**Palm-sized radio-controlled quadcopter with handheld transmitter**

**Who and why**
- Beginners aged 8 and up who fly indoors. They want a complete set that is ready out of the box.
- Volume: 200,000 sets a year.

**Aircraft**
- Fits a 75 x 75 x 26 mm tray pocket with the rotors in any position.
- No more than 13 g.
- Rating: 3.7 V, 5.5 W, 0.065 h (3.9 minutes) of flight per charge.
- Charges within an hour from our stock USB lead: plain 5 V, two-pin plug at 1.25 mm pitch.
- The pilot can tell nose from tail in flight.
- Should survive a 1 m fall onto a hard floor.
- Rotors blocked after a crash must not overheat anything.

**Transmitter**
- Two-thumb control of climb, yaw, pitch and roll, with trim for the last three.
- No more than 110 x 65 x 55 mm and 80 g, ready to use.
- Runs on household cells.
- Sticks and trims withstand a 30 N thumb press.
- Radio reach 40 m in the open.

**Environment and standards**
- Dry rooms, 0 to 40 °C.
- EN 71-1 and EN IEC 62115. Replaceable cells are reached only with a tool, and no loose fixing is left over when they are changed.

**Cost**
- Factory cost of 9 dollars a set, without household cells.

**Maker**
- A toy moulder with a hand assembly line.
- No mould may have more than three side actions.
- The line has no liquid glue or curing.

The designer's answer:

**What 13 grams and 3.7 volts allow**

I aim for 11.5 g, to leave a margin. Each rotor then carries 0.0115 x 9.81 / 4 = 0.028 N in a hover. The rating asks for 5.5 W x 0.065 h / 3.7 V = 97 mAh, so the aircraft gets one 100 mAh lithium polymer pouch. It measures 14 x 18 x 6 mm.

The other loads come from use: falls, blocked rotors and a 30 N thumb.

**Rotors inside the tray pocket**

The motor axes stand on a 36 mm square and carry 29.5 mm propellers. The swept width is 36 + 29.5 = 65.5 mm, with 6.5 mm between neighbouring tips. Larger propellers on longer arms would still fit the pocket and hover on less power, but the arms would be heavier and weaker.

A geared motor could turn a larger propeller slowly. It would add two gears and a second shaft at each corner, which the price doesn't allow. The propellers are therefore pressed straight onto the motor shafts.

The motor is a 6 x 12 mm coreless type with a 0.8 mm shaft in two bronze bushes. From feet to hub the stack is 23 mm. A 16 mm long can would make it 27 mm and miss the pocket.

**Torque and lift at each rotor**

| Condition | Need or result |
|---|---|
| Hover, about 29,500 rpm | 0.13 mN m, 0.32 A (estimate) |
| 45,000 rpm, 3.7 V at the motor | 0.3 mN m, 0.68 A (estimate) |
| Stalled on 3.7 V | 3.7 / 2.1 = 1.76 A, 0.8 mN m |

The cell's 0.25 ohm matters. At a cell voltage of 3.7 V, four motors at 0.55 A lose 0.55 V in it, and speed settles near 40,000 rpm. Lift is then (40 / 29.5)² = 1.8 times the weight, which is enough to climb and steer.

Diagonal rotors turn the same way, so speed differences give yaw as well as pitch and roll. All four motors are one type with neutral brushes. Swapping the leads reverses them, which saves a second stock item.

**The circuit board is the airframe**

A moulded cross with a tray would save only the board's arms, because the circuit still needs its middle. The guard frame described below needs a mould anyway, but it must give in a fall, while the motors need stiff arms. So the 1.2 mm FR4 board grows four arms, each ending in a ring.

Each arm is two rails, about 1.4 mm wide at the narrowest, with an open slot between them. The rails carry the tracks. The slots pass the motor leads and the canopy's catches. Concave corners have a 0.5 mm radius for a 1 mm router.

**Holding motors without glue**

A nylon holder snaps up into each ring. Four barbs lap the board by 0.4 mm, and their 45° undersides pull it down onto two posts. Two fingers hook over the can. Crush ribs stop it turning; I estimate 3 N mm of grip against 0.8 N mm at stall, still to be tested. The posts end as feet, so no separate landing gear is needed.

At 800,000 holders a year, a mould without slides matters. The core forms hooks and barbs by rising between and outside the fingers.

**Cover, heading and aerial**

The canopy is 0.85 mm polypropylene, which is light and bends at its catches. Its windows need three slides, the maker's limit. The blades pass about 3 mm above it. Red propellers at the nose and black ones at the tail show the heading.

The aerial is 29 mm of insulated wire under the canopy's spine, close to a quarter wave at 2.4 GHz. A printed aerial would take area from a crowded board.

**Blocked rotors and charging**

With all four rotors blocked, each motor draws 3.7 / (2.1 + 4 x 0.25) = 1.2 A, or 4.8 A together. A full cell gives 5.4 A, against its 6 A two-second rating. The controller must see the voltage drop and cut the motors in 0.2 s.

A charger on the board takes the plain 5 V and gives the cell 0.18 A. The bulk of a charge takes 100 / 180 h = 33 minutes, and I estimate 40 in all. The motors stay off meanwhile.

**A transmitter stacked behind the thumbs**

The sticks stand 40 mm apart. Two AAA cells lie across the back, behind the board. Placed below it, their bay would add about 25 mm to the 57 mm height and break the 65 mm limit. Two AA cells would add about 23 g to an estimated 70 g and break the mass limit.

The stick units are bought, with a 4 mm flatted lever, potentiometers, and a centring spring or throttle friction. Each cap has a spherical skirt that runs 0.4 mm under the dome. The dome's opening stops it at 25° along either axis.

A trim rocker tips on two 1.6 N switches, whose domes return it. The power slider rides on a bought 3 mm slide switch.

A 30 N press on a stick passes through the board to two ribs, 9 x 1 mm each: 30 / 18 = 1.7 MPa. One of the two stands on the 1.2 mm floor of the cell bay, which bends under it. Each trim's pivot rests on a 2 mm post that reaches through the board. Its free 10.2 mm buckles at about π² x 2,200 x 0.79 / 20.4² = 41 N, a thin margin for an off-centre press.

**Cells a child can't reach**

The battery door hooks in with two tongues and closes with one screw. The screw's 1.5 mm neck hangs in a 1.9 mm hole, which its 2.2 mm thread can't fall through. A sliding latch would be cheaper but opens without a tool.

The contacts are stamped, nickel-plated steel. Separate coil springs press on the cells with 2.5 to 3.9 N, at 1.15 N/mm and 2.2 to 3.4 mm of compression. Shells, door and controls are ABS, which moulds accurately and takes tapping screws.

**Leads, assembly and service**

1. Snap the holders into the filled board, press in the motors and solder their 0.4 mm leads up through the slots.
2. Solder the aerial and the cell, then stick the cell on double-sided foam.
3. Snap on the canopy and press on the propellers.
4. Press the caps and the slider onto the filled transmitter board, lay the rockers in the front shell and screw the board behind them.
5. Solder the springs to their contacts, fit the contacts in the rear shell and solder two 0.9 mm leads. Their loops let the shells lie open meanwhile.
6. Close the shells with four screws, then fit cells and door.

Propellers and canopy come off by hand. A motor needs its hooks opened and two joints unsoldered.

**Check against the brief**

| Target | Verdict |
|---|---|
| Complete set for beginners, ready out of the box | Open: the AAA cells are fitted on the line, but the stock USB lead isn't in the model and must be packed too; beginners must try the steering |
| 75 x 75 x 26 mm | To be checked with the guard frame described below: 65.5 x 65.5 x 23 mm without it |
| Aircraft 13 g | To be checked with the guard frame: 11.5 g on the budget without it |
| 3.7 V, 5.5 W, 0.065 h | To be tested: about 1.4 A, electronics and steering included, gives 5.2 W and 4.3 minutes from a new cell. Current grows with weight, so 5.5 W allows about 11.5 x 5.5 / 5.2 = 12.2 g, or 0.7 g of guard frame |
| Charge within an hour, stock lead | Two pins at 1.25 mm match; the lead's plug and polarity must be checked against the PicoBlade socket. Time to be tested, 40 minutes estimated |
| Nose from tail | To be tested: red and black propellers must still be told apart at speed |
| 1 m fall, hard floor | Missed for a square hit on one motor; see below |
| Blocked rotors | To be tested; depends on the controller's program |
| Two-thumb control, three trims | Met: two sticks of two axes each, and a rocker each for yaw, pitch and roll |
| Transmitter 110 x 65 x 55 mm, 80 g | Size met at about 95 x 57 x 47 mm; mass estimated at 70 g |
| Household cells | Met: two AAA |
| 30 N on sticks and trims | To be tested: bay floor behind the ribs, trim posts, bought stick units and switches |
| 40 m reach | To be tested |
| Dry rooms, 0 to 40 °C | To be tested; the board is unsealed |
| Cells behind a tool, no loose fixing | Tool: met. Captive screw: to be tested, as it could wind back out if pulled while turned |
| Rest of EN 71-1 and EN IEC 62115 | Missed for the open rotors, see below; all else to be tested |
| 9 dollars, 200,000 sets a year | Not costed, and the guard frame adds a mould; parts, moulds and hours on the hand line must be worked out for this volume before release. Served by board as frame, direct drive and one motor type |
| Three side actions, no liquid glue | Met by the present parts; the guard frame must keep to both |

The arms are the weak spot in a fall. A pair of rails breaks at about 400 MPa x 0.67 mm³ / 16 mm = 17 N. It has then bent about 3 mm and stored 25 mJ, while a 1 m fall brings 113 mJ. A square hit on one motor can break an arm. Before release, a springy moulded frame on the board's middle must reach past the motors and meet the floor first, so that each arm has only its own motor to stop, which drop tests must prove.

The blades are unguarded, and their tips reach about 70 m/s at 45,000 rpm. That saves mass but misses the need for a safe toy, because the blades can hurt a child's eyes and fingers. Before release the same frame must guard each rotor and pass the rotor safety test, within the brief's size, mass and rating. The pocket leaves it 4.75 mm on each side and 3 mm in height, and the rating leaves it 0.7 g. Its spring, its hold on the crowded board and its clearance from the blades have still to be worked out. The model doesn't have this frame yet and still shows bare arms and open rotors. The flight cell is soldered in, so a user can't replace it.

design.py (build123d, millimetres) builds the pieces and their assembly, and ends with product, the parts list, where each made piece names the folder of its shop programs. Its other words: bodies: what moves as one, the first standing still; joins: how the copies of a body hold; joints: a tree, each at 0 in the pose drawn; holds_by: the pair that keeps a setting, or hand, or load; flexible: thin and springy; followers: pushed along until they touch; cables: drawn only; order: each copy with the way it comes from, and how far; show: about six seconds of the product at work; stands: false if it is held, hung or bolted down; set: formed after fitting; yearly: how many are made in a year; spec: the ratings, loads, sizes and flows of such a product; turn: leaves its place by turning; drives: what moves each axis; balances: it walks, flies, swims or balances. Part 1 of 2:

FILE: design.py
"""Nano quadcopter with its 2.4 GHz transmitter."""

import functools
import math

from build123d import *


LOW = (Align.CENTER, Align.CENTER, Align.MIN)
HIGH = (Align.CENTER, Align.CENTER, Align.MAX)
DRAFT = 1
PIN_DRAFT = 0.5

# ---- Aircraft: origin under its middle, level with its feet; nose to -y, left side to +x
ARM = 18                                    # motor axes from the middle, along x and y
FRAME_Z, FRAME_T = 6, 1.2
DECK = FRAME_Z + FRAME_T
RING_R, RING_BORE_R, RING_FLAT = 4.9, 3.8, 3.2
ROUTER_R = 0.5
FRAME_EDGE = [(0, -12.2), (3.6, -12.2), (3.6, -9.6), (8.1, -9.6), (16.5, -18), (18, -22.9), (20.5, -22.9), (22.9, -20.5),
              (22.9, -12.2), (11.2, -0.5), (11.2, 4.3), (22.9, 16), (22.9, 20.5), (20.5, 22.9), (18, 22.9), (15, 21),
              (6.3, 18.7), (5.5, 17.9), (0, 17.9)]
FRONT_SLOT = [(9.2, -2.4), (10.6, -2.1), (21.5, -12.8), (21.5, -17.5), (18, -17.5), (9.2, -8.4)]
REAR_SLOT = [(6.3, 5.8), (10.2, 5.6), (20, 15.1), (15, 19.5), (7, 17.2), (6.3, 16.5)]
CATCHES = [((9.5, -4.9), 4), ((8.75, 11.9), 14)]     # canopy stirrups: inner face and turn
TOOTH_W, TOOTH_REACH = 2, 0.45
# name, place, turn of the holder, spin seen from above (1: anticlockwise), angle of the blades
ROTORS = [("front left", (ARM, -ARM), 10, -1, 44), ("rear left", (ARM, ARM), -45, 1, 130),
          ("rear right", (-ARM, ARM), -135, -1, 48), ("front right", (-ARM, -ARM), 170, 1, 137)]

MOTOR_D, MOTOR_L, MOTOR_Z = 6, 12, 2.3      # coreless motor, size 0612
SHAFT_D, SHAFT_OUT = 0.8, 5.2
CAN_T, SLEEVE_D, SLEEVE_Z = 0.25, 1.9, 4.2  # inside of the motor
BUSH_D, BUSH_L = 1.5, 1.2
NOSE_D, NOSE_H = 2.3, 0.3                   # the boss round the upper bush
MAGNET_D, MAGNET_L = 3.9, 6.6
WINDING_D, WINDING_T = 5.1, 0.35
END_CAP_D, END_CAP_T, END_CAP_H = 5.3, 0.8, 2.4
COMMUTATOR_D = 1.4

HOLDER_SPLIT, HOLDER_BASE, HOLDER_TOP = 3.4, 1.6, 15.4
FINGER_ANGLE, FINGER_W, FINGER_R = 52, 4.2, 3.76
HOOK_R, BARB_R, BARB_H, BARB_FROM = 2.4, 4.2, 1.7, 1.7
CATCH_PLAY = 0.15                           # under hooks and stirrups, so that they latch on a long can or a thick board
BARB_WEDGE = 0.13                           # the barbs' 45 degree undersides draw even a thin board down on the posts
HOOK_Z, BARB_Z = MOTOR_Z + MOTOR_L + CATCH_PLAY, DECK - BARB_WEDGE + BARB_R - RING_BORE_R
POST_W, POST_R, LEDGE_R = 2.3, 4.2, 2.1
LUG_D, LUG_H, LUG_R, LUG_ANGLE = 1, 0.5, 3, 29      # under the collar, beside each foot
GRIP = 0.2                                  # the can spreads each finger's tip by this much, which keeps the hooks shut
# Crush ribs hold the can with 3 N mm or more; through those in the fingers it wedges them against the ring's bore
CAN_RIB_R, POST_CRUSH, FINGER_CRUSH, FINGER_RIB_ANGLE, CAN_RIB_Z = 0.3, 0.08, 0.12, 25, 4.6

PROP_D, PROP_Z = 29.5, 16
HUB_D, HUB_H = 2.8, 7
PROP_BORE, PROP_BORE_L, PROP_RIB_R = 0.88, 3.5, 0.12    # three crush ribs grip the 0.8 mm shaft
CRUSH = 0.045                               # a crush rib stands this far into its shaft
BLADE_Z, BLADE_EDGE = 4.6, 0.2
# radius, chord, pitch angle, thickness
BLADE = [(0.8, 1.7, 24, 0.8), (3, 2.7, 23, 0.7), (5.5, 3.55, 20, 0.65), (8, 3.8, 17, 0.65), (10.5, 3.5, 15, 0.6),
         (12.6, 2.8, 13, 0.55), (14, 1.9, 12, 0.45), (PROP_D / 2, 0.7, 11, 0.35)]

CANOPY_T, RELIEF, DENT = 0.85, 0.25, 0.1
# Hoops from nose to tail, each from its foot to the crown: (x, y, height over the deck)
CANOPY = [[(9.3, -9.6, -1.5), (7.7, -11.7, -1.5), (5.6, -13.3, -1.5), (2.9, -14.4, -1.5), (0, -14.8, -1.5)],
          [(9.9, -8.4, -1.5), (8.4, -10.0, 1.2), (5.9, -12.0, 2.6), (3.0, -13.0, 2.8), (0, -13.3, 2.9)],
          [(10.2, -7, -1.5), (9.0, -8.2, 2.6), (6.4, -10.0, 5.7), (3.1, -11.2, 6.1), (0, -11.6, 6.3)],
          [(10.4, -5, -1.5), (9.5, -5.6, 3.4), (7.0, -6.6, 7.9), (3.4, -7.6, 8.6), (0, -8.0, 8.8)],
          [(10.5, -2, -1.5), (9.6, -2.0, 4.0), (7.2, -2.0, 9.2), (3.6, -2.5, 10.2), (0, -2.7, 10.5)],
          [(10.5, 3, -1.5), (9.6, 3.0, 4.3), (7.2, 3.0, 9.6), (3.7, 3.0, 10.9), (0, 3.0, 11.0)],
          [(10.4, 8, -1.5), (9.4, 8.0, 4.2), (7.0, 8.0, 9.4), (3.8, 8.0, 10.6), (0, 8.0, 10.4)],
          [(9.7, 12.5, -1.5), (8.3, 12.5, 4.0), (6.2, 12.5, 9.0), (3.7, 12.5, 9.8), (0, 12.5, 9.5)],
          [(8.6, 17, -1.5), (6.9, 17.0, 4.0), (5.5, 17.0, 9.3), (3.4, 17.0, 9.5), (0, 17.0, 8.8)]]
TAIL_FOOT, TAIL_TIP, TAIL_NOTCH = 14, 15.5, 14.9
SPINE = [(0, -11.9), (1.2, -11.8), (2.5, -10.3), (2, -8.5), (3.6, -2), (5.2, 3), (5.8, 4.6), (5.9, 10.5), (5.4, 16.2), (4.4, 16.2), (0, 6.5)]
ROOF_VENTS = [[(1, -10), (1, -7.3), (1.6, -3.7), (2.6, -0.5), (3.8, 2), (5.7, 4.4), (5.9, 1.3), (5.5, -1.8), (4.5, -5), (2.9, -8.2), (1.7, -9.8)],
              [(1, 3.2), (1.1, 6), (2.1, 9), (4.4, 12.2), (5, 9.8), (4.7, 7.6), (3.3, 4.8)]]                # x, y
SIDE_WINDOWS = [[(-6.4, 7.9), (-1.9, 9), (-0.3, 9.1), (-0.3, 6.6), (-1.4, 4.2), (-3.6, 2), (-5.9, 3.6)],
                [(3, 9.4), (5.8, 9.7), (9.5, 8.5), (8.6, 5.6), (6.8, 3), (3.1, 4.2)]]                       # y, height
SIDE_DENTS = [[(-6.2, 7.6), (-8.3, 5.8), (-9.3, 3.4), (-9.5, 1), (-7.6, 1), (-5.5, 4)], [(10.7, 8.8), (14.4, 8.7), (13, 3.6), (10.8, 7.4)]]
NOSE_WINDOWS = [[(1.1, 3.5), (6.1, 4.1), (6.4, 1.9), (4.6, 0.9), (1.2, 0.9)],
                [(2.8, 5.5), (4.2, 6.5), (5.8, 6.9), (6.4, 6.3), (6.3, 5.5), (4.6, 5.2)]]                   # x, height
STIRRUP_W, STIRRUP_H = 4.2, 3.6
STIRRUP_LEAD = (TOOTH_REACH + 0.2, 1.4)     # width and height of its 25 degree lead-in

CELL_W, CELL_T, CELL_FRONT, CELL_TAPE, CELL_BACK = 14, 6, -7.9, 2.3, 10.1     # pouch cell, size 601418
PAD_W, PAD_L, PAD_T = CELL_W - 2, CELL_BACK - CELL_FRONT - 1, 1     # under all the cell's belly, where the board carries no part
PAD_Y = (CELL_FRONT + CELL_BACK) / 2
SOCKET_Y, SOCKET_PITCH = 12.6, 1.25         # Molex PicoBlade 53048
CELL_PADS, CELL_HOLE = [(4, 13.2), (-4, 13.2)], 0.8     # plus, minus
ANTENNA_Y, ANTENNA_HOLE = -11, 0.5
FLIGHT_SWITCH_Y, FLIGHT_SWITCH_TRAVEL, PEG_PITCH, PEG_HOLE = 16.1, 1.5, 3, 0.9     # MSK-12C02
FLIGHT_SWITCH_TABS = (7.3, 2.2)             # the four solder tabs of its frame, about the pegs
MOTOR_PADS = {"front": [(20.8, -11.05), (13, -13.6)], "rear": [(16.8, 10.85), (11.6, 19.4)]}    # plus, minus
MOTOR_OHMS, CELL_OHMS = 2.1, 0.25           # a winding; the cell with its protection and leads

# ---- Transmitter: origin on its face, midway between the sticks; x to the right, y up, z out of the face
WALL = 1.7
SPLIT, BACK = -9, -28.8                     # depth of the back
# Half outlines from the top to the bottom: at the seam, round the face, round the back
RIM = [(0, 20.6), (7, 20.6), (12, 20.6), (14.8, 21.4), (17.9, 22.1), (25.5, 19.7), (34.7, 13.5), (41, 4.9), (44.9, -5),
       (47.3, -19), (45.7, -29.4), (41.3, -33.8), (35, -35.1), (26, -32.8), (20, -28.1), (16.5, -25.7), (12.5, -25.4), (7, -25.4), (0, -25.4)]
FACE = [(0, 17.3), (7, 17.3), (12, 17.4), (14.9, 18), (18, 18.5), (24.6, 17.6), (32.3, 12.6), (36.8, 4.6), (37.2, -4.5),
        (36.3, -15), (35.4, -20), (33.5, -22.3), (30.5, -23.2), (25, -23.3), (20, -23), (16.6, -22.7), (12.5, -22.6), (7, -22.6), (0, -22.6)]
REAR = [(0, 13.4), (7, 13.4), (12, 13.4), (14.8, 13.5), (17.8, 13.4), (23, 12), (28.5, 8.5), (32.5, 2.5), (35, -6),
        (36.5, -16), (36, -22), (34.3, -24.8), (31.3, -25.6), (26, -24.2), (20.5, -22.2), (16.6, -21.2), (12.5, -21), (7, -21), (0, -21)]
CROWN = [(1, 0), (0.97, 0.24), (0.89, 0.47), (0.75, 0.67), (0.54, 0.83), (0.29, 0.94), (0, 1)]     # share of the width, of the depth
LIP_H, LIP_IN, LIP_PLAY = 1.2, 0.9, 0.1
STICK_X, PIVOT = 20, -6
DOME_R, DOME_T, COLLAR_R, COLLAR_H, COLLAR_FOOT = 17, 1.4, 15.7, 2.5, 18.2
GATE_W, GATE_R = 18.8, 7
STICK_TILT = 25                             # along either axis; the gate's round corners allow 29 on a diagonal
LABEL, LABEL_Y = (13, 4.6), 14.5
LED_Y, LED_Z = 7.1, -4.2
SEAM_W, SEAM_DEPTH, SEAM_Y = 0.5, 0.3, 4.4
SEAMS = [[(43, SEAM_Y), (38.2, SEAM_Y), (37.9, -2), (35.4, -10), (35, -13.8)], [(19.4, -18.6), (17.8, -19.9), (17.4, -28)],
         [(8.2, -14.4), (13.8, -27)], [(36.2, 9.2), (40, 10.6)], [(25.1, 17.9), (26.3, 21)]]
PANEL = [(0, 11.5), (7.5, 11.5), (7.5, 0), (7, -11.8), (13.8, -27), (0, -27)]     # sunk between the domes
PANEL_BEVEL = 1
REAR_SEAMS = [[(43, SEAM_Y), (28, SEAM_Y)]]
TRIMS = [("yaw trim", (-27.6, -18.3), -11), ("roll trim", (27.6, -18.3), 11), ("pitch trim", (0.6, -6.6), -79)]
ROCKER_L, ROCKER_W, ROCKER_TOP, ROCKER_PIVOT, ROCKER_LEG = 12.4, 4.2, 1.8, -2.6, 4
TRUNNION_D, TRUNNION_L, ROCKER_TILT, ROCKER_PLAY = 1.6, 7, 6, 0.15     # behind the face
POST_D, POST_HOLE, PIVOT_PLAY = 2, 2.8, 0.1     # a post of the rear shell reaches through the board and carries each trunnion
SLIDER_Y, SLIDER_L, SLIDER_W, SLIDER_TRAVEL, SLIDER_WELL, SLIDER_STEM = -17.7, 11.2, 6.6, 3, 1.6, 5.4
WELL_T, BRIM_LAP, BRIM_T = 1, 0.8, 1        # the slider's brim laps behind the walls of its well
BRIM_Z = -SLIDER_WELL - WELL_T - 0.15
SHOULDER_CUT = 1                            # the corners under the knob clear the round corners of the well's window
PLAY = 0.2

CAP_R, CAP_T, CAP_ANGLE = 15.2, 1.2, 64
NECK_D, TIP_D, TIP_Z, TIP_TOP, TIP_RIBS = 5, 12, 21.2, 23.6, 18
# Stick unit of the RKJXV pattern: a 4 mm lever with flats 3 apart, pins 8.73 from the lever, frame tabs on 12.65 x 10
UNIT_W, UNIT_TOP, UNIT_FOOT = 13.2, 4.5, -6.5
POT_ROW, POT_PITCH, PIN_HOLE, LEG_SPAN, LEG_HOLE = 8.73, 2.5, 1, (12.65, 10), 1.5
LEVER_D, LEVER_FLATS, LEVER_TOP, LEVER_SEAT = 4, 3, 12, 7.5
POT_PINS = {"x": [(POT_ROW, k * POT_PITCH) for k in (-1, 0, 1)], "y": [(k * POT_PITCH, -POT_ROW) for k in (-1, 0, 1)]}
UNIT_LEGS = [(x * LEG_SPAN[0] / 2, y * LEG_SPAN[1] / 2) for x in (-1, 1) for y in (-1, 1)]

PCB_TOP, PCB_T = PIVOT + UNIT_FOOT, 1.2
PCB_Z = PCB_TOP - PCB_T
PCB_EDGE = [(0, 17), (24, 17), (35.4, 6), (35.4, -24.6), (21, -24.6), (17.5, -22.3), (0, -22.3)]
TACT_W, TACT_H, TACT_TRAVEL = 4.5, 3.8, 0.25
SWITCH_L, SWITCH_W, SWITCH_H, SWITCH_PITCH, SWITCH_LEVER = 11.5, 5.7, 5, 3, 3
EARS_L, EARS_PITCH = 19.5, 15
SOCKET_PLAY, RIB_R = 0.1, 0.3               # sockets on the levers, with crush ribs
SOUNDER, SOUND_HOLE_D, SOUND_PITCH = (-18.5, 11.4), 1.4, 2.4     # on the board's back
WIRE_PADS = [(-33, -1), (-33, -9)]          # plus, minus
BOARD_SCREWS = [(-13.6, -18), (13.6, -18)]
TOP_SCREWS = [(-7, 13.6), (7, 13.6)]
GRIP_SCREWS = [(-39.6, -20), (39.6, -20)]
SCREW_D, SCREW_L = 2.2, 8
PILOT_D, CLEAR_D, BOSS_D, WELL_D, WELL_FLOOR = 1.75, 2.4, 4.5, 4.8, 1.4
REST_T, STICK_REST, TRIM_REST = 1, (9, 5.8), (20, 33.5)     # ribs behind the board: length and y under a stick, from and to under an outer trim
# The door's screw cuts its way through the door once, and then hangs in it by its neck
DOOR_SCREW_L, DOOR_THREAD_L, SCREW_NECK_D, DOOR_HOLE, DOOR_BORE = 10, 4.2, 1.5, 1.9, 2.8

AAA_D, AAA_L = 10.3, 44.3                   # IEC R03
BAY_Y, BAY_L, BAY_W, BAY_FLOOR, BAY_T = -6, 50.2, 22.8, -16.8, 1.2
CELL_PITCH, CELL_Z = 11.6, -22.1            # cells and door
DOOR_T, DOOR_LAP, DOOR_TAB_W, DOOR_TAB_T, DOOR_SCREW_Y, DOOR_SCREW_Z = 1.3, 1, 7, 1.7, 9, -26.9
TONGUE_X, TONGUE_W = 14, 6
STRIP_T, CONTACT_H, CONTACT_W, CONTACT_CORNER = 0.4, 10.3, 10, 0.6     # contacts
PIP_D, PIP_H, SPIGOT_D, SPIGOT_H = 3, 1, 3.1, 0.7   # the spigot centres a spring, whose end coil is soldered to the plate
TAG_W, TAG_L, TAG_R, TAG_HOLE = 2.4, 4, 0.3, 1      # a terminal's tag is soldered 2 clear of the bay's wall
BRIDGE_TAG_L = 1.6
# The spring's end coil lies within the 4.3 minus contact of IEC R03
SPRING_WIRE, SPRING_D, SPRING_COILS, SPRING_FREE = 0.4, 4.2, 4, 7.3     # 2.5 to 4 N on any cell from 43.3 to 44.5 long
SPRING_L = BAY_L - AAA_L - 2 * STRIP_T - PIP_H
CONTACT_X = CONTACT_H + CELL_Z - BAY_FLOOR  # the cell's axis on a contact
TAG_ROOT = CONTACT_H + BAY_T
TAG_START = TAG_ROOT + math.pi / 2 * (TAG_R + STRIP_T / 2)     # in the flat, past the bend

HOVER = 36.75
AIRCRAFT = Location((0, 0, HOVER))
HANDSET = Location((-61.5, -43.9, HOVER + 12.7), (11.2, 54.6, 53.2))


def both_sides(half):
    """A closed outline from its right half, which starts and ends on x = 0."""
    return [*half, *((-x, *rest) for x, *rest in half[-2:0:-1])]


def flipped(points):
    return [(-x, y) for x, y in points[::-1]]


def lean(height, angle=DRAFT):
    return abs(height) * math.tan(math.radians(angle))


def polar(radius, angle):
    return radius * math.cos(math.radians(angle)), radius * math.sin(math.radians(angle))


def outline(points, radius=0):
    """A face inside these corners, rounded if a radius is given."""
    with BuildSketch() as sketch:
        with BuildLine():
            FilletPolyline(*points, radius=radius, close=True) if radius else Polyline(*points, close=True)
        make_face()
    face = sketch.sketch.face()
    return face if face.normal_at().Z > 0 else -face


def turned(points):
    """A solid of revolution about z from (radius, z) corners."""
    with BuildPart() as part:
        revolve(Plane.XZ * outline(points), Axis.Z)
    return part.part


def cone(at, d, start, end, draft):
    """A drafted pin, d across at start; it narrows toward end if the draft is positive."""
    way = Plane((*at, start), z_dir=(0, 0, math.copysign(1, end - start)))
    return Solid.make_cone(d / 2, d / 2 - lean(end - start, draft), abs(end - start), way)


def block(at, length, width, start, end, draft=DRAFT, radius=0):
    """A drafted block, length by width at start; it narrows toward end if the draft is positive."""
    less = lean(end - start, draft)
    with BuildPart() as part:
        for z, off in ((start, 0), (end, less)):
            with BuildSketch(Plane((*at, z))):
                RectangleRounded(length - 2 * off, width - 2 * off, radius - off) if radius else Rectangle(length - 2 * off, width - 2 * off)
        loft(ruled=True)
    return part.part


def crush_rib(radius, length):
    """A round rib along z, pointed at z = 0, where the shaft enters."""
    return turned([(0, 0), (radius / 5, 0), (radius, 3 * radius), (radius, length), (0, length)])


# ================================================================ Aircraft

@functools.cache
def frame_plan():
    with BuildSketch() as ring_bore:
        Circle(RING_BORE_R)
        Rectangle(2 * RING_FLAT, 2 * RING_R, mode=Mode.INTERSECT)      # the flats clock the holder
        fillet(ring_bore.vertices().filter_by(lambda v: abs(v.Y) > 1), ROUTER_R)
    with BuildSketch() as plan:
        add(outline(both_sides(FRAME_EDGE)))
        for slot in (FRONT_SLOT, REAR_SLOT):
            add([outline(slot), outline(flipped(slot))], mode=Mode.SUBTRACT)
        with Locations(*(at for _, at, *_ in ROTORS)):
            Circle(RING_R)
        for (x, y), turn in CATCHES:
            with Locations(Location((x, y), turn), Location((-x, y), 180 - turn)), Locations((TOOTH_REACH, 0)):
                Rectangle(4, TOOTH_W, align=(Align.MAX, Align.CENTER))
        offset(amount=ROUTER_R)
        offset(amount=-ROUTER_R)
        with Locations(*(Location(at, turn) for _, at, turn, *_ in ROTORS)):
            add(ring_bore.sketch, mode=Mode.SUBTRACT)
    return plan.sketch


def make_frame_board():
    with BuildPart() as board:
        extrude(frame_plan(), FRAME_T)
        with Locations((0, SOCKET_Y, FRAME_T)), GridLocations(SOCKET_PITCH, 0, 2, 1):
            Hole(0.25)
        with Locations(*((*at, FRAME_T) for at in CELL_PADS)):
            Hole(CELL_HOLE / 2)
        with Locations((0, ANTENNA_Y, FRAME_T)):
            Hole(ANTENNA_HOLE / 2)
        with Locations((0, FLIGHT_SWITCH_Y, FRAME_T)), GridLocations(PEG_PITCH, 0, 2, 1):
            Hole(PEG_HOLE / 2)
    return board.part


def make_motor_can():
    r, top = MOTOR_D / 2, MOTOR_L
    with BuildPart() as can:
        add(turned([(END_CAP_D / 2, 0), (r, 0), (r, top), (BUSH_D / 2, top), (BUSH_D / 2, SLEEVE_Z), (SLEEVE_D / 2, SLEEVE_Z),
                    (SLEEVE_D / 2, top - CAN_T), (r - CAN_T, top - CAN_T), (r - CAN_T, END_CAP_H), (END_CAP_D / 2, END_CAP_H)]))
        fillet(can.edges().filter_by(GeomType.CIRCLE).group_by(Axis.Z)[-1].sort_by(SortBy.RADIUS)[-1], CAN_T)
        add(turned([(BUSH_D / 2, top), (NOSE_D / 2, top), (NOSE_D / 2 - 0.1, top + NOSE_H), (BUSH_D / 2, top + NOSE_H)]))
    return can.part


def make_motor_bush():
    with BuildPart() as bush:
        Cylinder(BUSH_D / 2, BUSH_L, align=LOW)
        Hole(SHAFT_D / 2 + 0.02)
    return bush.part


def make_motor_magnet():
    with BuildPart() as magnet:
        Cylinder(MAGNET_D / 2, MAGNET_L, align=LOW)
        Hole(SLEEVE_D / 2)
    return magnet.part


def make_motor_cap():
    with BuildPart() as cap:
        Cylinder(END_CAP_D / 2, END_CAP_H, align=LOW)
        with Locations((0, 0, END_CAP_T)):
            Cylinder(2.1, END_CAP_H, align=LOW, mode=Mode.SUBTRACT)
        with Locations((0, 0, 1.8)), GridLocations(0, COMMUTATOR_D + 0.2, 1, 2):
            Box(4.4, 0.15, 0.6)                                         # brushes
    return cap.part


def make_motor_shaft():
    with BuildPart() as shaft:
        with Locations((0, 0, END_CAP_T + 0.03)):
            Cylinder(SHAFT_D / 2, MOTOR_L + SHAFT_OUT - END_CAP_T - 0.03, align=LOW)
        chamfer(shaft.edges().filter_by(GeomType.CIRCLE), 0.1)
    return shaft.part


def make_motor_winding():
    r, hub, top = WINDING_D / 2, END_CAP_H + 0.4, MOTOR_L - 0.8
    with BuildPart() as winding:
        add(turned([(SHAFT_D / 2, 1.2), (COMMUTATOR_D / 2, 1.2), (COMMUTATOR_D / 2, hub), (r, hub), (r, top), (r - WINDING_T, top),
                    (r - WINDING_T, hub + 0.6), (BUSH_D / 2, hub + 0.6), (BUSH_D / 2, SLEEVE_Z - 0.1), (SHAFT_D / 2, SLEEVE_Z - 0.1)]))
    return winding.part


def finger_zone():
    """The two sectors of the holder in which its fingers stand."""
    edge = 90 - FINGER_ANGLE
    half = [(0, 8), (polar(7, edge)[0], 8), polar(7, edge), polar(2, edge), polar(2, -edge), polar(7, -edge), (polar(7, edge)[0], -8), (0, -8)]
    with BuildPart() as zone:
        for z in (-1, HOLDER_TOP + 1):
            with BuildSketch(Plane.XY.offset(z)):
                add(outline(both_sides([(x and x - lean(z + 1), y) for x, y in half])))
        loft(ruled=True)
    return zone.part


def finger_bore(z):
    """The fingers as moulded: clear of the can up to the barbs, then leaning in on its top."""
    clear = 0.04
    closing = (GRIP + clear) * (z - BARB_Z) / (HOOK_Z - BARB_Z) if z > BARB_Z else -lean(BARB_Z - z, PIN_DRAFT)
    return MOTOR_D / 2 + clear - closing


def make_motor_holder():
    r, hook, barb = MOTOR_D / 2, HOOK_Z, BARB_Z
    base_r, tip_r = FINGER_R - lean(barb - HOLDER_BASE, PIN_DRAFT), FINGER_R - GRIP
    with BuildPart() as fingers:
        add(turned([(finger_bore(HOLDER_BASE), HOLDER_BASE), (base_r, HOLDER_BASE), (FINGER_R, barb), (tip_r, HOLDER_TOP - 0.4),
                    (tip_r - 0.2, HOLDER_TOP), (r + 0.1, HOLDER_TOP), (HOOK_R, hook + 0.2), (HOOK_R, hook), (finger_bore(hook), hook),
                    (finger_bore(barb), barb)]))
        with BuildPart() as barbs:
            root = r + 0.6
            add(turned([(root, barb - BARB_R + root), (BARB_R, barb), (BARB_R - 0.01, barb + 0.4), (root, barb + BARB_H), (r + 0.3, barb + BARB_H),
                        (r + 0.3, barb)]))
            add(block((0, 0), 2 * BARB_FROM, 12, barb - 1, barb + 3, -DRAFT), mode=Mode.SUBTRACT)
        rib = crush_rib(CAN_RIB_R, hook - CAN_RIB_Z - 0.5)              # it runs out in the leaning bore
        for angle in (90 - FINGER_RIB_ANGLE, 90 + FINGER_RIB_ANGLE):
            with Locations((0, 0, CAN_RIB_Z)), PolarLocations(r - FINGER_CRUSH + CAN_RIB_R, 2, angle):
                add(rib)
        add(finger_zone(), mode=Mode.INTERSECT)
        with BuildSketch(Plane.XZ.offset(-6)):
            shoulder = barb + BARB_H
            add(outline(both_sides([(0, 0), (6, 0), (6, shoulder), (FINGER_W / 2, shoulder), (FINGER_W / 2 - 0.2, HOLDER_TOP - 0.5),
                                    (FINGER_W / 2 - 0.7, HOLDER_TOP + 0.1), (0, HOLDER_TOP + 0.1)])))
        extrude(amount=12, mode=Mode.INTERSECT)
    with BuildPart() as posts:
        add(turned([(LEDGE_R + 0.4, 0), (POST_R - 0.6, 0), (POST_R - 0.2, 0.5), (POST_R, HOLDER_SPLIT), (POST_R - 0.1, FRAME_Z),
                    (r + 0.2, FRAME_Z), (r + 0.05, FRAME_Z - 0.4), (r + 0.01, MOTOR_Z), (LEDGE_R, MOTOR_Z), (LEDGE_R + 0.05, 0.5)]))
        with BuildSketch(Plane.YZ.offset(-6)):
            add(outline(both_sides([(0, -0.1), (POST_W / 2 - 0.45, -0.1), (POST_W / 2 - 0.05, 0.5), (POST_W / 2, HOLDER_SPLIT),
                                    (POST_W / 2 - 0.05, FRAME_Z + 0.1), (0, FRAME_Z + 0.1)])))
        extrude(amount=12, mode=Mode.INTERSECT)
    with BuildPart() as holder:
        add(turned([(LEDGE_R + 0.3, HOLDER_BASE), (base_r - 0.1, HOLDER_BASE), (base_r - 0.02, HOLDER_SPLIT), (r + 0.04, HOLDER_SPLIT),
                    (r + 0.02, MOTOR_Z), (LEDGE_R + 0.28, MOTOR_Z)]))
        add(finger_zone(), mode=Mode.SUBTRACT)
        add([fingers.part, posts.part])
        with PolarLocations(r - POST_CRUSH + CAN_RIB_R, 2), Locations(Location((0, 0, CAN_RIB_Z), (180, 0, 0))):
            add(crush_rib(CAN_RIB_R, CAN_RIB_Z - MOTOR_Z + 0.1))
        for angle in (-LUG_ANGLE, LUG_ANGLE):
            with PolarLocations(LUG_R, 2, angle):
                add(cone((0, 0), LUG_D, HOLDER_BASE, HOLDER_BASE - LUG_H, 15))
    return holder.part


def blade_plane(radius, pitch, spin):
    """The plane of a blade's section: its x runs along the chord, up to the leading edge for an anticlockwise blade."""
    return Plane((radius, 0, BLADE_Z), x_dir=(0, *polar(1, spin * pitch)), z_dir=(1, 0, 0))


def propeller(spin):
    with BuildPart() as blade:
        for radius, chord, pitch, thick in BLADE:
            with BuildSketch(blade_plane(radius, pitch, spin)):
                with BuildLine():                                       # flat-bottomed section
                    e, c = BLADE_EDGE / 2, chord / 2
                    Polyline((-c, e), (-c, -e), (c, -e), (c, e))
                    ThreePointArc((c, e), (0, thick - e), (-c, e))
                make_face()
        loft()
    with BuildPart() as prop:
        with BuildSketch(Plane.XZ):
            with BuildLine():
                r = HUB_D / 2
                foot, neck = r - lean(BLADE_Z, PIN_DRAFT), (r - 0.01, HUB_H - r)
                Polyline((0, HUB_H), (0, PROP_BORE_L), (PROP_BORE / 2, PROP_BORE_L), (PROP_BORE / 2, 0.3), (PROP_BORE / 2 + 0.2, 0),
                         (foot - 0.2, 0), (foot, 0.2), (r, BLADE_Z), neck)
                RadiusArc(neck, (0, HUB_H), -r)
            make_face()
        revolve(axis=Axis.Z)
        with Locations((0, 0, 0.4)), PolarLocations(SHAFT_D / 2 - CRUSH + PROP_RIB_R, 3, 60):
            add(crush_rib(PROP_RIB_R, PROP_BORE_L - 0.3))
        with Locations(Rot(0, 0, 0), Rot(0, 0, 180)):
            add(blade.part)
    return prop.part


def make_propeller_cw():
    return propeller(-1)


def make_propeller_ccw():
    return propeller(1)


def hoops(rows):
    """A smooth solid through hoops that stand on a plane under the deck."""
    wires = []
    for row in rows:
        points = [*row, *((-x, y, z) for x, y, z in row[-2::-1])]
        arch = Edge.make_spline([Vector(p) for p in points], parameters=list(range(len(points))))
        wires.append(Wire([arch, Edge.make_line(points[-1], points[0])]))
    return Solid.make_loft(wires)


@functools.cache
def canopy_body(depth=0):
    """The canopy's outer form; with a depth, the same hoops so much further in."""
    if not depth:
        return hoops(CANOPY)
    skin, rows = canopy_body().faces().sort_by(SortBy.AREA)[-1], []
    for row in CANOPY:
        moved = [Vector(p) - skin.normal_at(Vector(p)) * depth for p in row]
        rows.append([(q.X, p[1] + depth if row is CANOPY[-1] else q.Y, p[2] - depth if p[2] < 0 else q.Z) for p, q in zip(row, moved)])
    return hoops(rows)


@functools.cache
def canopy_skin():
    """With the raised spine that forks into the tail fins."""
    with BuildPart() as skin:
        extrude(Pos(0, 0, 4) * outline(both_sides(SPINE)), 9)
        add(canopy_body(-RELIEF), mode=Mode.INTERSECT)
        add(canopy_body())
    return skin.part


def canopy_tail():
    """What is cut off behind the slanted pillars and the notched spoiler."""
    with BuildPart() as tail:
        with BuildSketch(Plane.YZ):
            add(outline([(TAIL_FOOT, -3), (25, -3), (25, 14), (TAIL_TIP, 14), (TAIL_TIP, 9), (TAIL_FOOT, 0)]))
        extrude(amount=14, both=True)
        extrude(Pos(0, 0, 6) * outline([(0, TAIL_NOTCH), (5.5, TAIL_TIP + 0.1), (0, 18), (-5.5, TAIL_TIP + 0.1)]), 8)
    return tail.part


def roof_vents():
    with BuildPart() as vents:
        for vent in ROOF_VENTS:
            for corners in (vent, flipped(vent)):
                extrude(Pos(0, 0, 5.5) * outline(corners, 0.1), 8)
    return vents.part


def nose_windows():
    with BuildPart() as windows:
        for window in NOSE_WINDOWS:
            for corners in (window, flipped(window)):
                extrude(Plane.XZ.offset(7.6) * outline(corners, 0.25), 12)
    return windows.part


def catch_places(side):
    return [Location((side * x, y), turn if side > 0 else 180 - turn) for (x, y), turn in CATCHES]


@functools.cache
def side_windows(side):
    with BuildPart() as windows:
        for window in SIDE_WINDOWS:
            extrude(Plane.YZ.offset(side * 5.9) * outline(window, 0.3), side * 9)
        with BuildPart():
            for dent in SIDE_DENTS:
                extrude(Plane.YZ.offset(side * 5) * outline(dent, 0.2), side * 9.9)
            add(canopy_body(DENT), mode=Mode.SUBTRACT)
        for (x, y), _ in CATCHES:                                       # the eyes of the stirrups
            with Locations((side * (x - 0.6), y, 0)):
                Box(6, TOOTH_W + 0.4, FRAME_T + CATCH_PLAY, align=(Align.MIN if side > 0 else Align.MAX, Align.CENTER, Align.MAX))
    return windows.part


def stirrups():
    """Four tabs that reach through the arms' slots and snap over teeth of the frame."""
    with BuildPart() as tab:
        with BuildSketch(Plane.XZ):
            add(outline([(0, 0), (0, STIRRUP_LEAD[1] - STIRRUP_H), (STIRRUP_LEAD[0], -STIRRUP_H), (CANOPY_T, -STIRRUP_H), (CANOPY_T, 0)]))
        extrude(amount=STIRRUP_W / 2, both=True)
    return [place * tab.part for side in (1, -1) for place in catch_places(side)]


def make_canopy():
    with BuildPart() as canopy:
        add(canopy_skin())
        split(bisect_by=Plane.XY)
        add(canopy_body(CANOPY_T), mode=Mode.SUBTRACT)
        add(canopy_tail(), mode=Mode.SUBTRACT)
        add(stirrups())
        add([roof_vents(), nose_windows(), side_windows(1), side_windows(-1)], mode=Mode.SUBTRACT)
    return canopy.part


def pouch(start, end):
    with BuildPart() as part:
        with BuildSketch(Plane.XZ.offset(-start)):
            RectangleRounded(CELL_W, CELL_T, 1.8, align=(Align.CENTER, Align.MIN))
        extrude(amount=start - end)
    return part.part


def make_flight_cell():
    with BuildPart() as cell:
        add(pouch(CELL_FRONT, CELL_TAPE))
        fillet(cell.faces().sort_by(Axis.Y)[0].edges(), 1.7)
    return cell.part


def make_flight_cell_head():
    """The taped end, with the tabs and the protection circuit."""
    with BuildPart() as head:
        add(pouch(CELL_TAPE, CELL_BACK))
        fillet(head.faces().sort_by(Axis.Y)[-1].edges(), 1)
    return head.part


def make_cell_pad():
    with BuildPart() as pad:
        with BuildSketch():
            RectangleRounded(PAD_W, PAD_L, 1)
        extrude(amount=PAD_T)
    return pad.part


def make_charge_socket():
    with BuildPart() as socket:
        with Locations((0, -1, 0)):
            Box(4.25, 5.5, 3.5, align=(Align.CENTER, Align.MIN, Align.MIN))
        with Locations((0, 1.2, 0.6)):
            Box(3.2, 4, 2.3, align=(Align.CENTER, Align.MIN, Align.MIN), mode=Mode.SUBTRACT)
        with GridLocations(SOCKET_PITCH, 0, 2, 1):
            Cylinder(0.2, FRAME_T + 0.6, align=HIGH)
            with Locations((0, 2.2, 1.6)):
                Box(0.3, 2.6, 0.5)
    return socket.part


def make_flight_switch():
    with BuildPart() as switch:
        Box(6.7, 2.6, 1.4, align=LOW)
        with GridLocations(PEG_PITCH, 0, 2, 1):
            Cylinder(0.375, 0.5, align=HIGH)
        with Locations((0, 0.2, 0.7)):
            Box(2.6 + FLIGHT_SWITCH_TRAVEL, 1.3, 0.9, mode=Mode.SUBTRACT)
        with Locations((0, 1.2, 0.7)):
            Box(1.5 + FLIGHT_SWITCH_TRAVEL, 1, 0.9, mode=Mode.SUBTRACT)
    return switch.part


def make_flight_switch_lever():
    with BuildPart() as lever:
        with Locations((0, 0.2, 0.7)):
            Box(2.56, 1.2, 0.8)
            Box(1.3, 3, 0.8, align=(Align.CENTER, Align.MIN, Align.CENTER))
    return lever.part


# ================================================================ Transmitter

def inset(half, by):
    """The closed outline through these points, moved inward."""
    points = [Vector(p) for p in both_sides(half)]
    ways = [((b - p).normalized() + (p - a).normalized()).normalized() for a, p, b in zip(points[-1:] + points, points, points[1:] + points[:1])]
    return [p + Vector(way.Y, -way.X) * by for p, way in zip(points, ways)]


def contour(points, z):
    rim = inset(RIM, 0)
    steps = [0]
    for a, b in zip(rim, rim[1:] + rim[:1]):
        steps.append(steps[-1] + (b - a).length)
    return Wire([Edge.make_spline([Vector(p.X, p.Y, z) for p in points], periodic=True, parameters=steps)])


@functools.cache
def hull(side, wall=0):
    """The front (side 1) or rear (-1) half of the grip body; with a wall, the room inside it, which runs on past the seam."""
    flat, level = (FACE, 0) if side > 0 else (REAR, BACK)
    wide, narrow = inset(RIM, wall), inset(flat, wall * 0.6)
    start, end = SPLIT - side * 0.5 * bool(wall), level - side * wall
    return Solid.make_loft([contour([n + (w - n) * across for w, n in zip(wide, narrow)], start + (end - start) * up) for across, up in CROWN])


def rim_prism(by, start, end):
    return Solid.extrude(Face(contour(inset(RIM, by), start)), (0, 0, end - start))


def stick_places():
    return [(-STICK_X, 0), (STICK_X, 0)]


def trim_places():
    return [Location(at, turn) for _, at, turn in TRIMS]


def seam_lines(side):
    """Shallow grooves that follow the skin."""
    with BuildSketch() as lines:
        for path in SEAMS if side > 0 else REAR_SEAMS:
            for points in (path, flipped(path)):
                for a, b in zip(map(Vector, points), map(Vector, points[1:])):
                    with Locations(Location((a + b) / 2, math.degrees(math.atan2((b - a).Y, (b - a).X)))):
                        SlotCenterToCenter((b - a).length, SEAM_W)
    with BuildPart() as grooves:
        extrude(Pos(0, 0, SPLIT - side * 0.2) * lines.sketch, side * 22)
        add(hull(side, SEAM_DEPTH), mode=Mode.SUBTRACT)
    return grooves.part


@functools.cache
def front_skin():
    """The grips' leather grain is etched in the mould and not drawn"""
    with BuildPart() as dome:
        with BuildSketch(Plane.XZ):
            with BuildLine():
                foot = (math.sqrt(DOME_R ** 2 - (COLLAR_H - 0.4 - PIVOT) ** 2), COLLAR_H - 0.4)
                Polyline((0, PIVOT + DOME_R), (0, -1.2), (COLLAR_FOOT + 0.1, -1.2), (COLLAR_FOOT, -0.1))
                RadiusArc((COLLAR_FOOT, -0.1), (COLLAR_R + 0.5, COLLAR_H - 0.4), 3.2)       # blends into the face
                ThreePointArc((COLLAR_R + 0.5, COLLAR_H - 0.4), (COLLAR_R - 0.1, COLLAR_H), foot)
                RadiusArc(foot, (0, PIVOT + DOME_R), -DOME_R)
            make_face()
        revolve(axis=Axis.Z)
    with BuildPart() as skin:
        add(hull(1))
        with BuildPart(mode=Mode.SUBTRACT):
            extrude(Pos(0, 0, -SEAM_DEPTH) * outline(both_sides(PANEL)), 1)
            with BuildSketch(Plane.YZ):
                top, bottom = PANEL[0][1], PANEL[-1][1]
                add(outline([(bottom, -SEAM_DEPTH), (top - PANEL_BEVEL, -SEAM_DEPTH), (top + PANEL_BEVEL, SEAM_DEPTH), (bottom, SEAM_DEPTH)]))
            extrude(amount=STICK_X, both=True, mode=Mode.INTERSECT)
        with Locations(*stick_places()):
            add(dome.part)
        add(block((0, LABEL_Y), *LABEL, -SEAM_DEPTH, 0.2, -10, 0.4), mode=Mode.SUBTRACT)
    return skin.part


@functools.cache
def front_room():
    with BuildPart() as room:
        add(hull(1, WALL))
        with BuildPart():
            with Locations(*((*at, PIVOT) for at in stick_places())):
                Sphere(DOME_R - DOME_T)
            split(bisect_by=Plane.XY.offset(-WALL - 0.5))
        add(rim_prism(LIP_IN - LIP_PLAY, SPLIT - 0.5, SPLIT + LIP_H + LIP_PLAY))
    return room.part


@functools.cache
def front_fittings():
    """Screw bosses, the slider's well and the rockers' forks"""
    with BuildPart() as fittings:
        for places, floor in ((BOARD_SCREWS + TOP_SCREWS, -WALL), (GRIP_SCREWS, -WALL - 0.7)):
            for at in places:
                add(cone(at, BOSS_D, PCB_TOP, -1, -PIN_DRAFT))
                add(cone(at, PILOT_D, PCB_TOP, floor - 0.1, PIN_DRAFT), mode=Mode.SUBTRACT)
        add(block((0, SLIDER_Y + 0.2), SLIDER_L + SLIDER_TRAVEL + 2.8, SLIDER_W + 2.2, -SLIDER_WELL - WELL_T, -1.2, -DRAFT, 1.5))
        with Locations(trim_places()[2]):                               # the well's wall gives way to the pitch rocker
            add(block((0, 0), ROCKER_L + 4 * PLAY + 0.1, ROCKER_W + 3 * PLAY, -1, -4, -PIN_DRAFT, 1), mode=Mode.SUBTRACT)
        with BuildPart(mode=Mode.PRIVATE) as forks:
            with Locations((0, 0, ROCKER_PIVOT - 1.2)), GridLocations(0, ROCKER_W + 2 * PLAY + 1.2, 1, 2):
                Box(4.2, 1.1, 2.8, align=LOW)
            with Locations((0, 0, ROCKER_PIVOT)):
                Cylinder(TRUNNION_D / 2 + PIVOT_PLAY, 10, rotation=(90, 0, 0), mode=Mode.SUBTRACT)
                Box(TRUNNION_D + 2 * PIVOT_PLAY, 10, 3, align=HIGH, mode=Mode.SUBTRACT)
        with Locations(*trim_places()):
            add(forks.part)
    return fittings.part


def front_windows():
    with BuildPart() as windows:
        for at in stick_places():
            add(block(at, GATE_W, GATE_W, 4, 13, -PIN_DRAFT, GATE_R))
        with Locations(*trim_places()):
            add(block((0, 0), ROCKER_L + 4 * PLAY, ROCKER_W + 2 * PLAY, -WALL - 0.1, 1.5, -PIN_DRAFT, 1))
        add(block((0, SLIDER_Y), SLIDER_L + SLIDER_TRAVEL + 3 * PLAY, SLIDER_W + 2 * PLAY, -SLIDER_WELL, 1, -PIN_DRAFT, 1))
        add(block((-SLIDER_TRAVEL / 2, SLIDER_Y), SLIDER_L + 3 * PLAY, SLIDER_W + 2 * PLAY, -SLIDER_WELL - WELL_T - 0.1, 1, -DRAFT, 1))     # the knob comes through from behind
        add(Pos(0, LED_Y) * turned([(0, -WALL - 0.1), (1.6, -WALL - 0.1), (1.62, -0.5), (2.3, 0.3), (0, 0.3)]))
    return windows.part


def make_front_shell():
    with BuildPart() as shell:
        add(front_skin())
        add(front_room() - front_fittings(), mode=Mode.SUBTRACT)
        split(front_fittings(), Plane.XY.offset(SPLIT), Keep.BOTTOM, mode=Mode.ADD)     # the bosses reach past the seam
        add(front_windows(), mode=Mode.SUBTRACT)
        add(seam_lines(1), mode=Mode.SUBTRACT)
    return shell.part


def door_plan(more):
    with BuildSketch() as plan:
        with Locations((0, BAY_Y)):
            RectangleRounded(BAY_L + 2 * (DOOR_LAP + more), BAY_W + 2 * (DOOR_LAP + more), 1.5 + more)
    return plan.sketch


def cell_rows():
    return [BAY_Y + CELL_PITCH / 2, BAY_Y - CELL_PITCH / 2]


@functools.cache
def rear_pockets():
    """The cell bay, the door's seat, the screw wells and the sound holes, all open to the back"""
    seat = BACK + DOOR_T
    with BuildPart() as pockets:
        add(block((0, BAY_Y), BAY_L, BAY_W, BAY_FLOOR, seat - 0.1, -PIN_DRAFT))
        add(block((0, BAY_Y), 30, 1, BAY_FLOOR + 0.1, CELL_Z + 1, PIN_DRAFT), mode=Mode.SUBTRACT)      # between the cells
        for y in (-BAY_W / 2, 0, BAY_W / 2):                            # the contacts slide in behind these ribs
            for x in (-1, 1):
                add(block((x * (BAY_L / 2 - 1.5), BAY_Y + y), 1, 3.6, BAY_FLOOR + 0.1, BAY_FLOOR - 3, PIN_DRAFT), mode=Mode.SUBTRACT)
        add(block((-BAY_L / 2, BAY_Y), 2.6, CELL_PITCH - CONTACT_W - PLAY, BAY_FLOOR + 0.1, BAY_FLOOR - 2.9, PIN_DRAFT), mode=Mode.SUBTRACT)
        extrude(Pos(0, 0, seat) * door_plan(PLAY), -DOOR_T - 1)
        add(block((0, DOOR_SCREW_Y - 1), DOOR_TAB_W + 2 * PLAY, 8.2, DOOR_SCREW_Z + DOOR_TAB_T, BACK - 1, -DRAFT, 1))
        thread = DOOR_SCREW_Z + DOOR_SCREW_L - DOOR_THREAD_L               # undone, the thread lies free in the bore before its pilot
        add(cone((0, DOOR_SCREW_Y), DOOR_BORE, DOOR_SCREW_Z + DOOR_TAB_T - 0.1, thread, PIN_DRAFT))
        add(cone((0, DOOR_SCREW_Y), PILOT_D, thread - 0.1, DOOR_SCREW_Z + DOOR_SCREW_L + 0.6, PIN_DRAFT))
        for places, top in ((TOP_SCREWS, PCB_Z), (GRIP_SCREWS, PCB_TOP)):
            for at in places:
                add(cone(at, WELL_D, top - WELL_FLOOR, BACK - 1, -PIN_DRAFT))
                add(cone(at, CLEAR_D, top, top - WELL_FLOOR - 0.1, -PIN_DRAFT))
        with Locations(SOUNDER), GridLocations(SOUND_PITCH, SOUND_PITCH, 3, 2):
            add(cone((0, 0), SOUND_HOLE_D, BACK + WALL + 0.6, BACK - 1, -DRAFT))
        for y in cell_rows():                                           # the contacts' tags pass to the inside
            for x in (-1, 1):
                add(block((x * (BAY_L / 2 - 0.53), y), 1, TAG_W + 2 * PLAY, BAY_FLOOR + BAY_T, BAY_FLOOR - 0.1, -PIN_DRAFT))
    return pockets.part


@functools.cache
def rear_fittings():
    """What stands round the pockets, inside, and the ribs and posts that take the thumbs' load"""
    root = BACK + WALL - 0.4
    with BuildPart() as fittings:
        add(block((0, BAY_Y), BAY_L + 2 * BAY_T, BAY_W + 2 * BAY_T, BAY_FLOOR + BAY_T, root, -PIN_DRAFT, 1))
        add(block((0, BAY_Y), BAY_L + 4.8, BAY_W + 4.8, BACK + DOOR_T + BAY_T, root, -DRAFT, 2))
        add(block((0, DOOR_SCREW_Y - 1), DOOR_TAB_W + 2.8, 10.4, DOOR_SCREW_Z + DOOR_TAB_T + BAY_T, root, -DRAFT, 2))
        add(block((0, DOOR_SCREW_Y - 0.7), BOSS_D, BOSS_D + 1.4, DOOR_SCREW_Z + DOOR_SCREW_L + 1.6, root, -2 * DRAFT, 2))
        for places, top in ((TOP_SCREWS, PCB_Z), (GRIP_SCREWS, PCB_TOP)):
            for at in places:
                add(cone(at, WELL_D + 2 * WELL_T, top, BACK, -PIN_DRAFT))
        with Locations(*stick_places()), GridLocations(0, 2 * STICK_REST[1], 1, 2):
            add(block((0, 0), STICK_REST[0], REST_T, PCB_Z, BAY_FLOOR, -DRAFT))
        with Locations(trim_places()[2]):
            add(block((0, 0), 2 * ROCKER_LEG + 3, REST_T, PCB_Z, BAY_FLOOR, -DRAFT))
        for side in (-1, 1):                                            # these carry the bay's lower wall on outward
            add(block((side * sum(TRIM_REST) / 2, BAY_Y - (BAY_W + REST_T) / 2), TRIM_REST[1] - TRIM_REST[0], REST_T, PCB_Z, root, -PIN_DRAFT))
        top = ROCKER_PIVOT - TRUNNION_D / 2 - PIVOT_PLAY
        for _, at, _ in TRIMS:
            add(cone(at, POST_D, top - 0.4, BAY_FLOOR if abs(at[0]) < BAY_L / 2 else root, -PIN_DRAFT))
            add(cone(at, POST_D, top - 0.4, top, 30))
    return fittings.part


def tongue_slots():
    """Two slots through the bay's lower wall, open to the inside, under which the door's tongues catch"""
    with BuildPart() as slots:
        for x in (-TONGUE_X, TONGUE_X):
            add(block((x, BAY_Y - BAY_W / 2 - 1.4), TONGUE_W + 2 * PLAY, 3.2, BACK + DOOR_T - 0.1, BAY_FLOOR + 2, -PIN_DRAFT))
    return slots.part


def rear_lip():
    return rim_prism(LIP_IN, SPLIT, SPLIT + LIP_H) - rim_prism(WALL - 0.05, SPLIT - 1, SPLIT + 2)


def make_rear_shell():
    with BuildPart() as shell:
        add(hull(-1))
        add(hull(-1, WALL) - rear_fittings(), mode=Mode.SUBTRACT)
        split(rear_fittings(), Plane.XY.offset(SPLIT), Keep.TOP, mode=Mode.ADD)         # the posts reach past the seam
        add(rear_lip())
        add(rear_pockets(), mode=Mode.SUBTRACT)
        add(tongue_slots(), mode=Mode.SUBTRACT)
        add(seam_lines(-1), mode=Mode.SUBTRACT)
    return shell.part


def make_battery_door():
    seat, lower = BACK + DOOR_T, BAY_Y - BAY_W / 2
    with BuildPart() as door:
        extrude(Pos(0, 0, BACK) * door_plan(0), DOOR_T)
        step = BAY_Y + BAY_W / 2 + DOOR_LAP
        with Locations((0, step, BACK)):                                # the tab is sunk, so that the screw's head lies flush
            Box(DOOR_TAB_W, DOOR_TAB_T, DOOR_SCREW_Z + DOOR_TAB_T - BACK, align=(Align.CENTER, Align.MAX, Align.MIN))
        with BuildSketch(Plane.XY.offset(DOOR_SCREW_Z)):
            with Locations((0, step - DOOR_T)):
                RectangleRounded(DOOR_TAB_W, DOOR_SCREW_Y + 2.8 - step + DOOR_T, 0.9, align=(Align.CENTER, Align.MIN))
            with Locations((0, DOOR_SCREW_Y)):
                Circle(DOOR_HOLE / 2, mode=Mode.SUBTRACT)
        extrude(amount=DOOR_TAB_T)
        for x in (-TONGUE_X, TONGUE_X):
            with BuildSketch(Plane.YZ.offset(x)):
                add(outline([(lower + 0.5, seat), (lower + 0.3, seat + 1.1), (lower - 2.2, seat + 1.1), (lower - 2.4, seat + 0.4),
                             (lower - 1.8, seat), ]))
            extrude(amount=TONGUE_W / 2, both=True)
    return door.part

def make_stick_cap():
    """Its origin is the stick's pivot."""
    r, neck, tip = CAP_R - CAP_T, NECK_D / 2, TIP_D / 2
    rim, inner_rim = polar(CAP_R, 90 - CAP_ANGLE), (math.sqrt(r ** 2 - polar(CAP_R, 90 - CAP_ANGLE)[1] ** 2), polar(CAP_R, 90 - CAP_ANGLE)[1])
    boss = LEVER_D / 2 + 1.1
    on = lambda radius, x: (x, math.sqrt(radius ** 2 - x ** 2))
    with BuildPart() as rib:
        with BuildSketch(Plane.XZ):
            with BuildLine():
                outer, inner = (tip - 0.25, TIP_Z + 0.7), (tip / 2 + 0.15, TIP_TOP + 0.2)
                ThreePointArc(outer, (tip - 1.25, TIP_TOP - 0.58), inner)
                Polyline(inner, (inner[0], TIP_Z), (outer[0], TIP_Z), outer)
            make_face()
        extrude(amount=0.22, both=True)
    with BuildPart() as cap:
        with BuildSketch(Plane.XZ):
            with BuildLine():
                RadiusArc(rim, on(CAP_R, neck + 0.4), -CAP_R)
                Polyline(on(CAP_R, neck + 0.4), (neck, CAP_R + 0.2), (neck, TIP_Z - 1.3), (neck + 0.5, TIP_Z - 0.8),
                         (tip - 0.3, TIP_Z - 0.65), (tip, TIP_Z - 0.4), (tip, TIP_Z))
                ThreePointArc((tip, TIP_Z), (tip - 1.25, TIP_TOP - 0.85), (tip / 2, TIP_TOP))
                Line((tip / 2, TIP_TOP), (tip / 2 - 0.4, TIP_TOP - 0.1))
                TangentArc((0, TIP_TOP - 0.6), (tip / 2 - 0.4, TIP_TOP - 0.1), tangent=(1, 0))
                Polyline((0, TIP_TOP - 0.6), (0, TIP_Z), (0.9, TIP_Z), (1.05, LEVER_TOP), (1.05, LEVER_SEAT), (boss, LEVER_SEAT), on(r, boss + 0.12))
                RadiusArc(on(r, boss + 0.12), inner_rim, r)
                Line(inner_rim, rim)
            make_face()
        revolve(axis=Axis.Z)
        with PolarLocations(0, TIP_RIBS, 180 / TIP_RIBS):
            add(rib.part)
        for z, more in ((LEVER_SEAT, 0.6), (LEVER_SEAT + 0.4, 2 * SOCKET_PLAY)):        # lead-in, then the socket for the flatted lever
            with BuildSketch(Plane.XY.offset(z)) as socket:
                Circle((LEVER_D + more) / 2)
                Rectangle(LEVER_FLATS + more, 6, mode=Mode.INTERSECT)
        loft(ruled=True, mode=Mode.SUBTRACT)
        extrude(Plane.XY.offset(LEVER_SEAT + 0.4) * socket.sketch_local, LEVER_TOP - LEVER_SEAT - 0.4, mode=Mode.SUBTRACT)
        with Locations((0, 0, LEVER_SEAT + 0.5)):
            with GridLocations(LEVER_FLATS + 2 * (RIB_R - CRUSH), 1.4, 2, 2):
                add(crush_rib(RIB_R, LEVER_TOP - LEVER_SEAT))
            with GridLocations(0, LEVER_D + 2 * (RIB_R - CRUSH), 1, 2):
                add(crush_rib(RIB_R, LEVER_TOP - LEVER_SEAT))
    return cap.part


def make_stick_frame():
    with BuildPart() as frame:
        with Locations((0, 0, UNIT_FOOT)):
            Box(UNIT_W, UNIT_W, UNIT_TOP - UNIT_FOOT, align=LOW)
        with Locations((0, 0, UNIT_FOOT + 1.5)):
            Box(UNIT_W - 2.4, UNIT_W - 2.4, 12, align=LOW, mode=Mode.SUBTRACT)
        Cylinder(1.54, UNIT_W, rotation=(0, 90, 0), mode=Mode.SUBTRACT)
        with Locations(Rot(0, 0, 0), Rot(0, 0, -90)), Locations((UNIT_W / 2, 0, UNIT_FOOT)):
            Box(3.2, 9.6, 10.5, align=(Align.MIN, Align.CENTER, Align.MIN))       # potentiometers
        with Locations(*((*at, UNIT_FOOT) for at in POT_PINS["x"] + POT_PINS["y"])):
            Cylinder(0.4, PCB_T + 1, align=HIGH)
        with Locations(*((*at, UNIT_FOOT) for at in UNIT_LEGS)):
            Box(0.5, 1.2, PCB_T + 1, align=HIGH)
    return frame.part


def make_stick_yoke():
    with BuildPart() as yoke:
        Box(UNIT_W - 2.5, 7, 4)
        Cylinder(1.5, UNIT_W - 0.2, rotation=(0, 90, 0))
        Box(8, LEVER_D + 0.1, 6, mode=Mode.SUBTRACT)
        Cylinder(1.04, 8, rotation=(90, 0, 0), mode=Mode.SUBTRACT)
    return yoke.part


def make_stick_lever():
    with BuildPart() as lever:
        with Locations((0, 0, -3)):
            Cylinder(LEVER_D / 2, LEVER_TOP + 3, align=LOW)
        chamfer(lever.edges().filter_by(GeomType.CIRCLE), 0.3)
        with Locations((0, 0, LEVER_SEAT - 1)), GridLocations(LEVER_FLATS + 2, 0, 2, 1):
            Box(2, 5, 8, align=LOW, mode=Mode.SUBTRACT)
        Cylinder(1, 7, rotation=(90, 0, 0))
    return lever.part


def make_trim_rocker():
    """Its origin is on its pivot. Its trunnion turns between the face's forks and the rear shell's post; its legs stand over two switches."""
    top, foot = ROCKER_TOP - ROCKER_PIVOT, PCB_TOP + TACT_H - ROCKER_PIVOT + ROCKER_PLAY
    with BuildPart() as rocker:
        add(block((0, 0), ROCKER_L, ROCKER_W, 0, top, DRAFT, 0.9))
        fillet(rocker.faces().sort_by(Axis.Z)[-1].edges(), 0.5)
        for side in (-1, 1):
            add(block((side * ROCKER_LEG / 2, 0), ROCKER_LEG - 1.4, ROCKER_W - 2.2, 0, top - 1.3), mode=Mode.SUBTRACT)
            add(block((side * ROCKER_LEG, 0), 1.4, 2.4, 0, foot))
            arrow = [(side * 3.3, -1), (side * 3.3, 1), (side * 4.9, 0)]
            extrude(Pos(0, 0, top) * outline(arrow, 0.2), -0.25, mode=Mode.SUBTRACT)
        Cylinder(TRUNNION_D / 2, TRUNNION_L, rotation=(90, 0, 0))
    return rocker.part


def slider_relief():
    """The room under the knob's right end; it cuts the shoulder's corners at 45 degrees."""
    sole, end, flat = -SLIDER_WELL + 0.15, SLIDER_STEM / 2, SLIDER_W / 2 - SHOULDER_CUT
    half = [(end, flat), (end - SLIDER_W, flat + SLIDER_W), (2 * SLIDER_L, flat + SLIDER_W)]
    with BuildPart() as relief:
        for z in (sole, BRIM_Z - BRIM_T - 1):
            with BuildSketch(Plane((-lean(sole - z), 0, z))):
                add(outline([*half, *((x, -y) for x, y in half[::-1])]))
        loft(ruled=True)
    return relief.part


def make_power_slider():
    """Its origin is on the face. It goes in from behind, and its brim keeps it there; the knob's right end slides over the well's floor."""
    sole, foot, half = -SLIDER_WELL + 0.15, PCB_TOP + SWITCH_H + 0.15, SLIDER_L / 2
    socket = SWITCH_LEVER + 2 * SOCKET_PLAY
    with BuildPart() as slider:
        with BuildSketch(Plane.XZ):
            add(outline(both_sides([(0, 2.8), (0.5, 2.8), (2.2, 1.1), (half - 0.5, 1), (half, 0.5), (half, BRIM_Z), (0, BRIM_Z)])))
        extrude(amount=SLIDER_W / 2, both=True)
        add(block((0, 0), SLIDER_L, SLIDER_W, BRIM_Z, 3, DRAFT, 0.9), mode=Mode.INTERSECT)
        brim = half + SLIDER_TRAVEL + 2 * PLAY + SLIDER_STEM / 2        # long enough to shut the window when it is on
        add(block(((SLIDER_STEM - brim) / 2, 0), brim, SLIDER_W + 2 * (PLAY + BRIM_LAP), BRIM_Z, BRIM_Z - BRIM_T, DRAFT, 0.5))
        add(slider_relief(), mode=Mode.SUBTRACT)
        add(block((0, 0), SLIDER_STEM - 0.2, SLIDER_STEM, BRIM_Z, foot, PIN_DRAFT, 0.9))
        with Locations((0, 0, foot)):                                   # the socket for the switch's 3 mm square lever
            Box(socket, socket, 3, align=LOW, mode=Mode.SUBTRACT)
        add(block((0, 0), socket + 0.4, socket + 0.4, foot, foot + 0.4, 40), mode=Mode.SUBTRACT)
        with Locations((0, 0, foot + 0.3)), PolarLocations(SWITCH_LEVER / 2 + RIB_R - CRUSH, 4), GridLocations(0, 1.6, 1, 2):
            add(crush_rib(RIB_R, 3))
        add(block((0, 0), 2.2, 2.6, foot + 2.9, 0.4), mode=Mode.SUBTRACT)
        for x, start in ((1.6 - half, BRIM_Z - BRIM_T), (half - 1.6, sole)):
            add(block((x, 0), 1.2, SLIDER_W - 2.4, start, -0.3), mode=Mode.SUBTRACT)
    return slider.part


def switch_pins():
    return [(k * SWITCH_PITCH, SLIDER_Y) for k in (-1, 0, 1)]


def led_pins():
    return [(-1.27, LED_Y), (1.27, LED_Y)]


def tact_places():
    return [place * Location((side * ROCKER_LEG, 0), 90) for place in trim_places() for side in (-1, 1)]
